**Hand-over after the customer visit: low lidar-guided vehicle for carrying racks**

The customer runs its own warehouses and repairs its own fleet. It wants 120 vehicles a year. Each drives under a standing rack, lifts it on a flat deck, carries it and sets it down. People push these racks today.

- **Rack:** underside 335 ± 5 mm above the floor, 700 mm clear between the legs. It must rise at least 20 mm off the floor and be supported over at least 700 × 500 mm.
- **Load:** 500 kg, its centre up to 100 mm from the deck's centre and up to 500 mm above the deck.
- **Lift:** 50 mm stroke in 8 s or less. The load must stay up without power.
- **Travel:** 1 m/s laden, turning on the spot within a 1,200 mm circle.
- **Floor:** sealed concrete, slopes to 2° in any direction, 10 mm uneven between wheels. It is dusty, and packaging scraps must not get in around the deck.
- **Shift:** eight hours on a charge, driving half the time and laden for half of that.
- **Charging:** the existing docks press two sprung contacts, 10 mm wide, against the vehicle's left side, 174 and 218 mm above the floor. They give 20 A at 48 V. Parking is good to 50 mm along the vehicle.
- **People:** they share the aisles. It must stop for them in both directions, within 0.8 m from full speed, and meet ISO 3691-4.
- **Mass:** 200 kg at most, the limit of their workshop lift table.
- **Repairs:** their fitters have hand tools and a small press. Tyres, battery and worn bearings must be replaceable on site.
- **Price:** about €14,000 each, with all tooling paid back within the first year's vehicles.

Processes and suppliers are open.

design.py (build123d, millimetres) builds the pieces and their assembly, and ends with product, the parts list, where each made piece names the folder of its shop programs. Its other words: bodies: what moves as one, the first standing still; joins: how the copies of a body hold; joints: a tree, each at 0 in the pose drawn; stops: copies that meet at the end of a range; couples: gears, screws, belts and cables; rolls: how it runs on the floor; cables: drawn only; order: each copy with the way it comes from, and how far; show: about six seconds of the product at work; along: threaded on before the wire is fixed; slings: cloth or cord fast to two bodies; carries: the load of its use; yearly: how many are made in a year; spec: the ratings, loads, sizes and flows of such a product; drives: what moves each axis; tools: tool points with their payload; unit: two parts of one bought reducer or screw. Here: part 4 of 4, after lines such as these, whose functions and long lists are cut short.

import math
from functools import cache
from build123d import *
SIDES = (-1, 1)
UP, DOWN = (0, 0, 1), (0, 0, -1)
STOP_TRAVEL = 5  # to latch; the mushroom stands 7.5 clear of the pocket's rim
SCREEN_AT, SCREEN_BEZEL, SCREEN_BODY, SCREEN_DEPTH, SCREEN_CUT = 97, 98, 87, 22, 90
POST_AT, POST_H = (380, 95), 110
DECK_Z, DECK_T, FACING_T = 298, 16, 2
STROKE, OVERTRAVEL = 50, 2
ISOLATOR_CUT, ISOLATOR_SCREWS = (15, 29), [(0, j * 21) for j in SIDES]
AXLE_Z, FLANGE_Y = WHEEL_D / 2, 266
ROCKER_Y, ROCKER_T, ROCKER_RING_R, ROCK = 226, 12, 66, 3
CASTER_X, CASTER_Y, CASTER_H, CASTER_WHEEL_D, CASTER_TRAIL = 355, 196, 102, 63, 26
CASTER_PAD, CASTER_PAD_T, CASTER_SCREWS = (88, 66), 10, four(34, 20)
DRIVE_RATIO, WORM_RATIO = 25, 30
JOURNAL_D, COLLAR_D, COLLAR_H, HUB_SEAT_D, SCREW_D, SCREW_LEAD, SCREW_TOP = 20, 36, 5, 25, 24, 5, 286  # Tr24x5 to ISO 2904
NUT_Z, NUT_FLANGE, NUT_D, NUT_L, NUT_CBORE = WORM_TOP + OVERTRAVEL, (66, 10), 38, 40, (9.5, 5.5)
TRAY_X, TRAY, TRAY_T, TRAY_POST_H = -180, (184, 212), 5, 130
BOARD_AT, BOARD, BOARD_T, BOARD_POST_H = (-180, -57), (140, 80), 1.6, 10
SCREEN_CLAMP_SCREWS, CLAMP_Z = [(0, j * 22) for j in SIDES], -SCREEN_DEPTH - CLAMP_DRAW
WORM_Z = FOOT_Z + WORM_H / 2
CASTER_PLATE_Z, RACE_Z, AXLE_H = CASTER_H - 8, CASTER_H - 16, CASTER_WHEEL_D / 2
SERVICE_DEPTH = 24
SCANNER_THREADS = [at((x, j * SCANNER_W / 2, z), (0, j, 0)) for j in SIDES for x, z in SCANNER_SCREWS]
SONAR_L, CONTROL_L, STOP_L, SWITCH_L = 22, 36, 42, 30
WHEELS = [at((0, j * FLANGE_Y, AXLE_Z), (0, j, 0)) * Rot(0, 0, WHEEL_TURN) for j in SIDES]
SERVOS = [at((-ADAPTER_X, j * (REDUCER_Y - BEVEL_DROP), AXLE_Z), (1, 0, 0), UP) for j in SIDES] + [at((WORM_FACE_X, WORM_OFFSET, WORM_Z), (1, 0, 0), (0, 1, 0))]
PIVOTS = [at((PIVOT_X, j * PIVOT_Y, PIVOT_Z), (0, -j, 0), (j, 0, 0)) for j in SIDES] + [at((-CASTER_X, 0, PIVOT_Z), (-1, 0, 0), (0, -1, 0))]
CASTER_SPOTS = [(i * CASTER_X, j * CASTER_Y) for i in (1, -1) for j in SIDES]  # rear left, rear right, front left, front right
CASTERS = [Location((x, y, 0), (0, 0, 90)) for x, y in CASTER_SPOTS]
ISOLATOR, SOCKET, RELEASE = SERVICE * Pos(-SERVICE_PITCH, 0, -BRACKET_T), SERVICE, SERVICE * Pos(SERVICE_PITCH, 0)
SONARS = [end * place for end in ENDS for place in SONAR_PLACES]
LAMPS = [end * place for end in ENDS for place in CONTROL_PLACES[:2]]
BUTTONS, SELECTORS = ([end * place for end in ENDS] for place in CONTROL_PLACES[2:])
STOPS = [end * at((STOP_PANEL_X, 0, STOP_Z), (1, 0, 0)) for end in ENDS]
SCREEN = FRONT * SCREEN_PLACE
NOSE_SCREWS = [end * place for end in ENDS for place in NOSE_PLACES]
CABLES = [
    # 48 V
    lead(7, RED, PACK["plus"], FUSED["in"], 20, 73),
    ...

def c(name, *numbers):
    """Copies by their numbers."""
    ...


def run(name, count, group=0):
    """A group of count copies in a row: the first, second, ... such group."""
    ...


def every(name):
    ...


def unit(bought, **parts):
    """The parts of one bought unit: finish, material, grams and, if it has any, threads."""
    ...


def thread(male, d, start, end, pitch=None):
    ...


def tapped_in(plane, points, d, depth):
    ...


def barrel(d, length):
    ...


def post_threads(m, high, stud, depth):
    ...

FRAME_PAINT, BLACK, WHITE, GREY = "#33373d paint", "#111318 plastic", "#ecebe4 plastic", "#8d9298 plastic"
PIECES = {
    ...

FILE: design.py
    **unit("LiFePO4 battery pack 48 V 30 Ah with BMS protection, thermistors and folding handles", Battery=("#27508f paint", "steel", 15000)),
    **unit("servo driver 48 V 15 A (45 A peak), CANopen, with two-channel STO, 24 V logic supply, brake output and encoder output", Servo_driver=("#2b2d31 paint", "aluminium", 350)),
    **unit("DC-DC converter 48 V to 24 V 150 W, fused, two outputs, with remote on/off", Converter=("aluminium", "aluminium", 400)),
    **unit("DC contactor 80 V 100 A with mirror contact, coil 24 V 3 W", Contactor=(BLACK, "PA6", 190)),
    **unit("two-way fuse holder with a common inlet, fuses 60 A and 32 A, 80 V", Fuse=("#a32a22 plastic", "PA6", 110)),
    **unit("two-input buck-boost charger for 16 LiFePO4 cells, 40 to 60 V in, 57 V 6 A out, fused, potted, inputs blocked against each other and the pack, starts on a flat pack", Charger=("#2b2d31 paint", "aluminium", 160)),
    **unit("brake chopper for a 48 V bus, 61 V 15 A, self-powered, with two 0 V terminals", Brake_chopper=("#2b2d31 paint", "aluminium", 110)),
    **unit("braking resistor 5 ohm 100 W, 1 kW for 3 s, aluminium housed, with thermal cut-out", Braking_resistor=("#c9a23c paint", "aluminium", 120)),
    **unit("precharge resistor 100 ohm 50 W, aluminium housed", Precharge_resistor=("#c9a23c paint", "aluminium", 40)),
    **unit("DC circuit breaker and battery isolator 80 V 50 A, panel rocker", Isolator=("#c0281e plastic", "PA6", 70, tapped_in(Plane.XY, ISOLATOR_SCREWS, 4, 8))),
    **unit("charging socket 22 mm, two poles and a pilot switch, 60 V 30 A, touch-proof, with cap", Charging_socket=(GREY, "PA6", 25, barrel(22, SERVICE_DEPTH))),
    **unit("latching push button 22 mm, 24 V, two contacts", Brake_release=("#1f4fa8 plastic", "PA6", 25, barrel(22, SERVICE_DEPTH))),
    **unit("three-pole distribution block 80 A, eight spring terminals to 10 mm2 on each pole", Distribution_block=(GREY, "PA6", 320)),
    **unit("fanless navigation computer 24 V 15 W with CAN and Ethernet", Computer=("#34383e paint", "aluminium", 450)),
    **unit("top-hat rail EN 60715 35 x 7.5", Rail=("zinc steel", "steel", 15)),
    **unit("programmable safety controller 24 V 5 W, PL e, 20 safe inputs, delayed outputs and speed monitor, 45 x 98 x 121", Safety_controller=("#e6c229 plastic", "PA6", 350)),
    **unit("Wi-Fi client with Ethernet switch and two RP-SMA antenna sockets, 24 V 4 W", Radio=(GREY, "ABS", 170)),
    **unit("self-adhesive Wi-Fi antenna 2.4 and 5 GHz, needs no ground plane", Antenna=(BLACK, "ABS", 15)),
    **unit("six-way sensor junction box 24 V", Junction_box=("#d98a24 plastic", "PA6", 90)),
    **unit("loudspeaker 8 ohm 5 W", Speaker=(BLACK, "steel", 110)),
    **unit("safety laser scanner 24 V 4 W, 270 degrees, switched fields, Ethernet", Scanner=(BLACK, "PC", 260, [t for place in SCANNER_THREADS for t in tapped_in(Plane(place), [(0, 0)], 4, 9)])),
    **unit("ultrasonic sensor M18x1, 24 V", Sonar=("#2a2e38 plastic", "ABS", 15, barrel(18, SONAR_L))),
    **unit("lock nut M18x1", Sonar_nut=(BLACK, "PA6", 1, [thread(False, 18, (0, 0, 0), (0, 0, 4), 1)])),
    **unit("lock nut M22x1", Panel_nut=(BLACK, "PA6", 2, [thread(False, 22, (0, 0, 0), (0, 0, 5), 1)])),
    **unit("dome LED signal lamp 22 mm, 24 V 0.5 W, blue", Lamp_base=(WHITE, "PC", 16, barrel(22, CONTROL_L)), Lamp_dome=("#c9cdff plastic", "PC", 5)),
    **unit("lit push button 22 mm, 24 V, green", Button_body=("chrome", "zinc", 35, barrel(22, CONTROL_L)), Button_cap=("#22c777 plastic", "PC", 4)),
    **unit("selector switch 22 mm, 24 V, two positions", Selector_body=("chrome", "zinc", 35, barrel(22, CONTROL_L)), Selector_knob=(BLACK, "PA6", 5)),
    **unit("legend plate for 22 mm controls", Legend_holder=(BLACK, "ABS", 2), Green_legend=("#3f9a78 plastic", "ABS", 0.3), Red_legend=("#c22b3c plastic", "ABS", 0.3)),
    **unit("emergency stop switch 22 mm, 40 mm head, two NC contacts, 24 V", Stop_body=("#f0b428 plastic", "PA6", 35, barrel(22, STOP_L)), Stop_head=("#d6223f plastic", "PA6", 14)),
    **unit("touch screen 3.5 inch, 24 V 3 W", Screen_case=("#2a2d35 plastic", "ABS", 190, tapped_in(Plane((0, 0, -SCREEN_DEPTH), (1, 0, 0), DOWN), SCREEN_CLAMP_SCREWS, 4, 8)),
           Screen_glass=("#676b7a plastic", "glass", 13)),
    **unit(f"hexagon spacer M8 x {POST_H}, male-female", Fascia_post=("zinc steel", "steel", 124, post_threads(8, POST_H, 10, 16))),
    **unit("compression limiter for M8, 11 x 8.8 x 7", Post_sleeve=("zinc steel", "steel", 2)),
    **unit("ring terminal M5 for 6 mm2, insulated", Lug=("#e2c21c plastic", "copper", 3)),
    **unit("ring terminal M5 for 0.5 mm2, insulated, with a 10 kohm resistor in its sleeve", Sense_lug=("#c0281e plastic", "copper", 2)),
    **unit("cable saddle 38 x 18, two M4", Saddle=(WHITE, "PA6", 3)),
    **unit("edging channel for 6 mm plate, 232 long", Upper_edging=("black rubber", "rubber", 7)),
    **unit("edging channel for 6 mm plate, 140 long", End_edging=("black rubber", "rubber", 4)),
    **unit("edging channel for 6 mm plate, 318 long", Lower_edging=("black rubber", "rubber", 10)),
    **unit("edging channel for 6 mm plate, 159 long", Bulkhead_edging=("black rubber", "rubber", 5)),
    **unit(f"hexagon spacer M5 x {TRAY_POST_H}, male-female", Tray_post=("zinc steel", "steel", 55, post_threads(5, TRAY_POST_H, 8, 12))),
    **unit(f"hexagon spacer M3 x {BOARD_POST_H}, male-female", Board_post=("brass", "brass", 2, post_threads(3, BOARD_POST_H, 5, 6))),
}

HANDS, STOP_NAMES = ("left", "right"), ("front stop", "rear stop")
CASTER_NAMES = [f"{end} {hand} caster" for end in ("rear", "front") for hand in HANDS]
CASTER_CARRIERS = ["left rocker", "right rocker", "beam", "beam"]
BODIES = {
    "chassis": ["Base plate-1"],
    **{f"{hand} rocker": [f"{name}-{k + 1}" for name in ("Rocker", "Caster arm", "Pivot boss", "Caster pad", "Caster top", "Reducer case", "Servo case")]
       + run("Pivot bush", 2, k) + run("Caster screw", 4, k) + run("Reducer screw", 8, k) + run("Servo screw", 4, k) for k, hand in enumerate(HANDS)},
    "beam": ["Caster beam-1", "Pivot boss-3"] + run("Pivot bush", 2, 2) + run("Caster pad", 2, 1) + run("Caster top", 2, 1) + run("Caster screw", 8, 1),
    **{f"{hand} wheel": [f"{name}-{k + 1}" for name in ("Wheel hub", "Tread", "Reducer output")] + run("Wheel screw", 6, k) + run("Wheel pin", 2, k) for k, hand in enumerate(HANDS)},
    **{f"{hand} rotor": [f"Servo rotor-{k + 1}", f"Reducer input-{k + 1}"] for k, hand in enumerate(HANDS)},
    **{f"{name} fork": [f"Caster fork-{k + 1}"] for k, name in enumerate(CASTER_NAMES)},
    **{f"{name} wheel": run("Caster wheel", 2, k) for k, name in enumerate(CASTER_NAMES)},
    "deck": ["Deck-1", "Deck facing-1", "Upper frame-1", "Lift frame-1", "Lift nut-1", "Lift tube-1", "Grease nipple-1"] + run("Guide shaft", 4) + run("Stop washer", 4)
    + every("Deck screw") + every("Guide screw") + every("Stop screw") + every("Nut screw") + every("Tube screw"),
    "lift screw": ["Lift screw-1", "Key-1", "Worm wheel-1", "Lock nut-1"] + run("Thrust shaft washer", 2),
    "lift rotor": ["Servo rotor-3", "Worm-1"],
    **{name: [f"Stop head-{k + 1}"] for k, name in enumerate(STOP_NAMES)},
}


def hinge(name, parent, point, axis, **more):
    return {"name": name, "type": "hinge", "on": parent, "moves": name, "at": list(point), "axis": list(axis), **more}


FLOATING = {"range": [-ROCK, ROCK], "holds_by": "load"}  # the floor sets the rockers and the beam

JOINTS = [
    {"name": "lift", "type": "slide", "on": "chassis", "moves": "deck", "at": [0, 0, DECK_Z], "axis": list(UP), "range": [-OVERTRAVEL, STROKE + OVERTRAVEL]},
    hinge("lift screw", "chassis", (0, 0, WORM_Z), UP),
    hinge("lift rotor", "chassis", SERVOS[2].position, (1, 0, 0)),
    *[hinge(f"{hand} rocker", "chassis", PIVOTS[k].position, (0, 1, 0), **FLOATING) for k, hand in enumerate(HANDS)],
    hinge("beam", "chassis", PIVOTS[2].position, (1, 0, 0), **FLOATING),
    *[hinge(f"{hand} wheel", f"{hand} rocker", WHEELS[k].position, (0, 1, 0)) for k, hand in enumerate(HANDS)],
    *[hinge(f"{hand} rotor", f"{hand} rocker", SERVOS[k].position, (1, 0, 0)) for k, hand in enumerate(HANDS)],
    *[hinge(f"{name} fork", carrier, (*spot, RACE_Z), UP) for name, carrier, spot in zip(CASTER_NAMES, CASTER_CARRIERS, CASTER_SPOTS)],
    *[hinge(f"{name} wheel", f"{name} fork", (x + CASTER_TRAIL, y, AXLE_H), (0, 1, 0)) for name, (x, y) in zip(CASTER_NAMES, CASTER_SPOTS)],
    *[{"name": name, "type": "slide", "on": "chassis", "moves": name, "at": list(STOPS[k].position), "axis": [-SIDES[k], 0, 0], "range": [0, STOP_TRAVEL],
       "holds_by": [f"Stop body-{k + 1}", f"Stop head-{k + 1}"]} for k, name in enumerate(STOP_NAMES)],
]


def step(copies, way=UP, travel=60, **more):
    return {"put": [copies] if isinstance(copies, str) else copies, "from": [round(v, 5) for v in way], "travel": travel, **more}


def out(place, sign=1):
    """The way along a place's own z."""
    return tuple(Plane(place).z_dir * sign)


def pivot_steps(k):
    """Bushes, seats, pin and keeper of one pivot."""
    inward, outward = out(PIVOTS[k]), out(PIVOTS[k], -1)
    return [step(f"Pivot bush-{2 * k + 1}", outward), step(f"Pivot bush-{2 * k + 2}", inward), step(f"Pivot pin-{k + 1}", inward, 120),
            step(f"Pivot seat-{2 * k + 1}", outward), step(f"Pivot seat-{2 * k + 2}", inward), step(f"Keeper-{k + 1}", DOWN), step(run("Keeper screw", 2, k), inward)]


def caster_steps(k):
    """The bolts come up beside the wheels, then in over them, and take a spanner."""
    sideways = [math.copysign(10, (CASTERS[k] * Pos(*p)).position.Y - CASTERS[k].position.Y) for p in CASTER_SCREWS]
    return [step([f"Caster top-{k + 1}", f"Caster fork-{k + 1}"] + run("Caster wheel", 2, k), DOWN, 110),
            *[step(bolt, path=[[0, 0, -17], [0, y, 0], [0, 0, -100]]) for bolt, y in zip(run("Caster screw", 4, k), sideways)]]


def servo_steps(k):
    return [step([f"Servo case-{k + 1}", f"Servo rotor-{k + 1}"], (-1, 0, 0)), step(run("Servo screw", 4, k), (-1, 0, 0), 150)]


def rocker_steps(k):
    outward, inward, n = (0, SIDES[k], 0), (0, -SIDES[k], 0), k + 1
    return [{"group": f"wheel {n}", "steps": [{"put": [f"Wheel hub-{n}"]}, step(f"Tread-{n}", outward)]},
            {"group": f"rocker {n}", "steps": [
                {"put": [f"Rocker-{n}"]}, step(f"Pivot boss-{n}", outward), step(f"Caster arm-{n}", inward), step(f"Caster pad-{n}", DOWN), *pivot_steps(k),
                step([f"Reducer case-{n}", f"Reducer output-{n}", f"Reducer input-{n}"], inward, 90), step(run("Reducer screw", 8, k), outward), *servo_steps(k),
                step(run("Wheel pin", 2, k), outward), step(f"@wheel {n}", outward, 80), step(run("Wheel screw", 6, k), outward)]},
            step(f"@rocker {n}", outward, 200), step(run("Seat screw", 4, k), UP, 120), *caster_steps(k)]


def panel_steps(parts, place, nut_copy):
    return [step(parts, out(place)), step(nut_copy, out(place, -1), 45)]


def nose_steps(k):
    """Scanner, rims, fascia, brow and stop button of one end."""
    n, outward = k + 1, (SIDES[k], 0, 0)
    return [step(f"Scanner bracket-{n}"), step(run("Bracket screw", 2, k)), step(f"Scanner-{n}"),
            *[step(run("Scanner screw", 2, 2 * k + i), (0, j * SIDES[k], 0)) for i, j in enumerate(SIDES)],
            step([f"Left rim-{n}", f"Right rim-{n}"], outward, 250), step(run("Rim washer", 6, k)), step(run("Rim screw", 6, k)), step(run("Fascia post", 2, k), UP, 120),
            {"group": f"fascia {n}", "steps": [
                {"put": [f"Fascia-{n}"]}, step(f"Scanner bezel-{n}"), *[s for i in (2 * k, 2 * k + 1) for s in panel_steps(f"Sonar-{i + 1}", SONARS[i], f"Sonar nut-{i + 1}")],
                step(f"Brow-{n}"), step([f"Stop pocket-{n}", f"Antenna-{n}"]), step(run("Nose insert", 2, k), out(NOSE_SCREWS[2 * k])),
                *panel_steps([f"Stop body-{n}", f"Stop head-{n}"], STOPS[k], f"Panel nut-{9 + k}")]},
            step(f"@fascia {n}", UP, 200), step(run("Post sleeve", 2, k)), step(run("Brow washer", 2, k)), step(run("Brow screw", 2, k))]


def shell_steps(k):
    n, shell = k + 1, ("Front shell-1", "Rear shell-1")[k]
    screen = [step(["Screen case-1", "Screen glass-1"], out(SCREEN)), step("Screen clamp-1", out(SCREEN, -1)), step(every("Screen screw"), out(SCREEN, -1))]
    return [{"group": f"shell {n}", "steps": [
        {"put": [shell]}, *[s for i in (2 * k, 2 * k + 1) for s in panel_steps([f"Lamp base-{i + 1}", f"Lamp dome-{i + 1}"], LAMPS[i], f"Panel nut-{i + 1}")],
        step([f"Legend holder-{n}", f"Green legend-{n}"], out(BUTTONS[k])), *panel_steps([f"Button body-{n}", f"Button cap-{n}"], BUTTONS[k], f"Panel nut-{5 + k}"),
        step([f"Legend holder-{n + 2}", f"Red legend-{n}"], out(SELECTORS[k])), *panel_steps([f"Selector body-{n}", f"Selector knob-{n}"], SELECTORS[k], f"Panel nut-{7 + k}"),
        *(screen if k == 0 else [])]}, step(f"@shell {n}", UP, 300), step(run("Shell screw", 4, k)), step(run("Nose screw", 2, k), out(NOSE_SCREWS[2 * k]))]


LEFT, RIGHT = (0, -1, 0), (0, 1, 0)
ORDER = [
    {"put": ["Base plate-1"]}, step(run("Side wall", 2)), step(run("Bulkhead", 2), UP, 220),
    step(run("Pivot doubler", 2), DOWN), step(run("Guide block", 4), UP, 130),
    # Each pair of bushings is drawn into its block by a threaded rod
    step(run("Guide bushing", 4)), *[step(c("Guide bushing", 5 + k, 7 + k), path=[[0, 0, -30], [0, j * 150, 0]]) for k, j in enumerate(SIDES)], step(run("Buffer", 6)),
    *[s for k, way in enumerate((LEFT, RIGHT)) for s in (step([f"{name} edging-{k + 1}" for name in ("Upper", "End", "Lower")], way), step(f"Saddle-{k + 1}", way), step(run("Saddle screw", 2, k), way))],
    *[step(run("Bulkhead edging", 2, k), (i, 0, 0)) for k, i in enumerate(SIDES)],
    step("Controller shelf-1", (1, 0, 0)), step(every("Shelf screw"), (1, 0, 0)), step("Rail-2", UP, 140), step(run("Rail screw", 2, 1), UP, 140),
    {"group": "jack", "steps": [
        {"put": ["Jack foot-1"]}, step(["Thrust housing washer-1", "Thrust shaft washer-1"]), step("Lift screw-1"),
        step(["Thrust housing washer-2", "Thrust shaft washer-2"], DOWN), step("Lock nut-1", DOWN), step("Key-1", (1, 0, 0))]},
    step("@jack", UP, 220), step(every("Foot screw"), UP, 240),
    step(run("Contactor", 2) + [f"{name}-1" for name in ("Fuse", "Precharge resistor", "Distribution block", "Charger", "Brake chopper", "Braking resistor")], UP, 220),
    step(every("Floor screw"), UP, 220),
    {"group": "lift drive", "steps": [{"put": ["Worm case-1", "Worm wheel-1", "Worm-1"]}, *servo_steps(2)]}, step("@lift drive", UP, 220),
    {"group": "switches", "steps": [{"put": ["Switch bracket-1"]}, step(run("Limit switch", 2), LEFT), step(run("Switch nut", 2), LEFT), step(run("Switch nut", 2, 1), RIGHT)]},
    {"group": "lift head", "steps": [{"put": ["Lift tube-1"]}, step("Lift nut-1", DOWN), step(every("Nut screw"), DOWN)]},
    step("@switches", UP, 130), step(every("Worm screw"), UP, 130), step("@lift head", UP, 110, lead=SCREW_LEAD, at=[0, 0, NUT_Z]), step("Grease nipple-1", RIGHT, 15),
    step(run("Tray post", 4), UP, 200),
    {"group": "tray", "steps": [
        {"put": ["Tray-1"]}, step(run("Board post", 6)), step("IO board-1"), step(every("Board screw")), step(["Computer-1", "Rail-1"]),
        step(every("Computer screw") + run("Rail screw", 2)), step("Radio-1")]},
    step("@tray", UP, 120), step(every("Tray screw"), UP, 100), step("Safety controller-1", UP, 140),
    *[s for k, i in enumerate(SIDES) for s in (step(f"Junction box-{k + 1}", (i, 0, 0)), step(run("Junction screw", 2, k), (i, 0, 0)))],
    step("Speaker-1"), step(every("Speaker screw")), step("Battery cradle-1", UP, 220), step("Battery-1", UP, 260),
    *rocker_steps(0), *rocker_steps(1),
    step(["Servo driver-1", "Converter-1"], path=[[0, -51, 0], [0, 0, 120]]), step(c("Driver screw", 1, 2, 5, 6), LEFT),
    step(c("Servo driver", 2, 3), path=[[0, 51, 0], [0, 0, 120]]), step(c("Driver screw", 3, 4, 7, 8), RIGHT),
    {"group": "beam", "steps": [{"put": ["Caster beam-1"]}, step("Pivot boss-3", (1, 0, 0)), step(run("Caster pad", 2, 1), DOWN), *pivot_steps(2), *caster_steps(2), *caster_steps(3)]},
    step("@beam", path=[[0, 0, 50], [-250, 0, 0]]), step(run("Seat screw", 4, 2), UP, 100),
    *nose_steps(0), *nose_steps(1),
    {"group": "top", "steps": [
        {"put": ["Top plate-1"]}, step(["Charging hanger-1", "Service panel-1"], DOWN), step(every("Hanger screw") + every("Service screw"), DOWN),
        step("Isolator-1", LEFT), step(every("Isolator screw"), RIGHT), *panel_steps("Charging socket-1", SOCKET, "Panel nut-11"), *panel_steps("Brake release-1", RELEASE, "Panel nut-12")]},
    step("@top", UP, 260), step(every("Top screw")),
    {"group": "carriage", "steps": [{"put": ["Lift frame-1"]}, step(run("Guide shaft", 4), DOWN), step(every("Guide screw"))]},
    step("@carriage", UP, 220), step(every("Tube screw")), step(run("Stop washer", 4), DOWN), step(every("Stop screw"), DOWN, 80),
    {"group": "strap", "steps": [{"put": ["Battery strap-1"]}, step("Strap pad-1", DOWN)]}, step("@strap"), step(every("Strap screw")),
    *shell_steps(0), *shell_steps(1),
    {"group": "charging plate", "steps": [
        {"put": ["Charging insulator-1"]}, step(run("Charging strip", 2), LEFT), step(every("Strip screw") + every("Terminal screw"), LEFT), step(run("Strip nut", 2) + run("Terminal bush", 2), RIGHT),
        step(run("Lug", 2) + ["Sense lug-1"], RIGHT), step(run("Terminal washer", 2), RIGHT), step(run("Strip nut", 2, 1) + ["Sense nut-1"], RIGHT)]},
    step("@charging plate", LEFT), step(every("Insulator screw"), LEFT),
    {"group": "bellows", "steps": [{"put": ["Lower frame-1"]}, step("Bellows-1"), step("Upper frame-1")]}, step("@bellows", UP, 80), step(every("Frame screw")),
    {"group": "deck", "steps": [{"put": ["Deck-1"]}, step("Deck facing-1")]}, step("@deck"), step(every("Deck screw")),
]

JOINS = [
    # MIG fillet welds, the tabs plug welded from below; walls and bulkheads are welded in their inside corners, the guide blocks down both outer edges and to the flange's end. The beads aren't drawn
    *[[a, "Base plate-1", "weld"] for a in run("Side wall", 2) + run("Bulkhead", 2) + run("Pivot doubler", 2)], *[[a, b, "weld"] for a in run("Side wall", 2) for b in run("Bulkhead", 2)],
    *[[f"Guide block-{k + 1}", plate, "weld"] for k in range(4) for plate in (f"Side wall-{k % 2 + 1}", f"Bulkhead-{k // 2 + 1}")],
    *[[f"Guide bushing-{k + 1}", f"Guide block-{k % 4 + 1}", "press"] for k in range(8)],
    *[[f"Pivot boss-{k + 1}", arm, "weld"] for k, arm in enumerate(("Rocker-1", "Rocker-2", "Caster beam-1"))], *[[f"Pivot boss-{n}", f"Caster arm-{n}", "weld"] for n in (1, 2)],
    *[[f"Caster pad-{k + 1}", arm, "weld"] for k, arm in enumerate(("Caster arm-1", "Caster arm-2", "Caster beam-1", "Caster beam-1"))],
    *[[f"Pivot bush-{k + 1}", f"Pivot boss-{k // 2 + 1}", "press"] for k in range(6)],
    *[[f"Tread-{n}", f"Wheel hub-{n}", "overmould"] for n in (1, 2)], *[[f"Wheel pin-{k + 1}", f"Reducer output-{k // 2 + 1}", "press"] for k in range(4)],
    *[[washer, "Lift screw-1", "press"] for washer in run("Thrust shaft washer", 2)], *[[f"Nose insert-{k + 1}", f"Stop pocket-{k // 2 + 1}", "press"] for k in range(4)],
    # solvent cement on the ABS, elastic adhesive on bezels, antennas, facing, bellows, edgings and rubber pads
    *[[f"{a}-{n}", f"{b}-{n}", "glue"] for a, b in (("Brow", "Fascia"), ("Stop pocket", "Brow"), ("Scanner bezel", "Fascia"), ("Antenna", "Brow")) for n in (1, 2)],
    ["Deck facing-1", "Deck-1", "glue"], ["Bellows-1", "Lower frame-1", "glue"], ["Bellows-1", "Upper frame-1", "glue"],
    *[[f"{colour} legend-{n}", f"Legend holder-{n + 2 * k}", "glue"] for k, colour in enumerate(("Green", "Red")) for n in (1, 2)],
    *[[f"{name} edging-{n}", f"Side wall-{n}", "glue"] for name in ("Upper", "End", "Lower") for n in (1, 2)],
    *[[f"Bulkhead edging-{k + 1}", f"Bulkhead-{k // 2 + 1}", "glue"] for k in range(4)],
    ["Strap pad-1", "Battery strap-1", "glue"], ["Battery cradle-1", "Base plate-1", "glue"], ["Safety controller-1", "Rail-2", "snap"], ["Radio-1", "Rail-1", "snap"],
]

# The drivers ramp at 0.5 m/s2 and stop at 1, and the navigation computer holds curves to 0.1 sideways; the spring brakes alone give 1.2, and 1.8 if they grab at 2 N m. With its centre 500 above the raised deck, this load rears the chassis from 1.95
PAYLOAD, OFF_CENTRE, GRAVITY = 500, 100, 9.81
SERVO_RATED, SERVO_PEAK, SERVO_RPM = 1.27, 3.8, 3000
DRIVE_GAIN = DRIVE_RATIO * 0.92
LIFT_GAIN = WORM_RATIO * 0.6 * 0.32 * 2 * math.pi / (SCREW_LEAD / 1000)  # newtons for each N m, after the losses in the worm and in a thread with friction 0.15
LIFT_LIMIT = 1.3 * SERVO_RATED  # set in the lift's driver, up and down, for the sake of the end stops

product = {
    "name": "Lidar-guided lifting AGV",
    "yearly": 120,
    "pieces": PIECES,
    "bodies": BODIES,
    "joins": JOINS,
    "joints": JOINTS,
    "stops": [
        {"joint": "lift", "at": -OVERTRAVEL, "between": ["Lift nut-1", "Worm case-1"]}, {"joint": "lift", "at": STROKE + OVERTRAVEL, "between": ["Stop washer-1", "Guide bushing-5"]},
        *[s for k, hand in enumerate(HANDS) for s in ({"joint": f"{hand} rocker", "at": -ROCK, "between": [f"Rocker-{k + 1}", f"Buffer-{3 * k + 1}"]},
                                                      {"joint": f"{hand} rocker", "at": ROCK, "between": [f"Caster arm-{k + 1}", f"Buffer-{3 * k + 2}"]})],
        {"joint": "beam", "at": ROCK, "between": ["Caster beam-1", "Buffer-3"]}, {"joint": "beam", "at": -ROCK, "between": ["Caster beam-1", "Buffer-6"]},
    ],
    "couples": [
        *[{"follows": f"{hand} rotor", "drive": f"{hand} wheel", "ratio": SIDES[k] * DRIVE_RATIO, "between": [f"Reducer input-{k + 1}", f"Reducer output-{k + 1}"], "unit": True} for k, hand in enumerate(HANDS)],
        {"follows": "lift screw", "drive": "lift", "ratio": -360 / SCREW_LEAD, "between": ["Lift screw-1", "Lift nut-1"]},
        {"follows": "lift rotor", "drive": "lift screw", "ratio": WORM_RATIO, "between": ["Worm-1", "Worm wheel-1"], "unit": True},
    ],
    "drives": [
        *[{"joint": f"{hand} wheel", "by": [f"Servo case-{k + 1}", f"Servo rotor-{k + 1}"], "rated": round(SERVO_RATED * DRIVE_GAIN), "peak": round(SERVO_PEAK * DRIVE_GAIN),
           "speed": round(math.degrees(1000 / AXLE_Z)), "brake": True} for k, hand in enumerate(HANDS)],
        {"joint": "lift", "by": ["Servo case-3", "Servo rotor-3"], "rated": round(SERVO_RATED * LIFT_GAIN, -2), "peak": round(LIFT_LIMIT * LIFT_GAIN, -2),
         "speed": round(SERVO_RPM / 60 / WORM_RATIO * SCREW_LEAD, 1), "brake": True},
    ],
    "tools": [{"on": "Deck facing-1", "at": [0, 0, DECK_Z + DECK_T + FACING_T], "payload_kg": PAYLOAD}],
    "rolls": {"along": [-1, 0, 0], "wheels": [[f"{hand} wheel", f"Tread-{k + 1}"] for k, hand in enumerate(HANDS)] + [[f"{name} wheel", *run("Caster wheel", 2, k)] for k, name in enumerate(CASTER_NAMES)]},
    "slings": [["Bellows-1", "chassis", "deck"]],
    "cables": CABLES,
    "order": ORDER,
    "show": [{"move": {"roll": 400}, "seconds": 1.5}, {"move": {"lift": STROKE}, "seconds": 1.5}, {"light": True, "seconds": 0.5}, {"move": {"roll": 900}, "seconds": 1.5}, {"move": {"lift": 0}, "seconds": 1.5}],
    "carries": [{"on": ["Deck facing-1"], "newtons": round(PAYLOAD * GRAVITY)}],
    "spec": {"size": [1046, 574, 316], "grams": 160000,
             "volts": 48, "watts": 1300, "run_hours": 8,
             "loads": [{"on": "Deck-1", "newtons": round(PAYLOAD * GRAVITY), "way": list(DOWN), "at": [*p, DECK_Z + DECK_T]} for p in ((OFF_CENTRE, 0), (0, OFF_CENTRE))]},
}
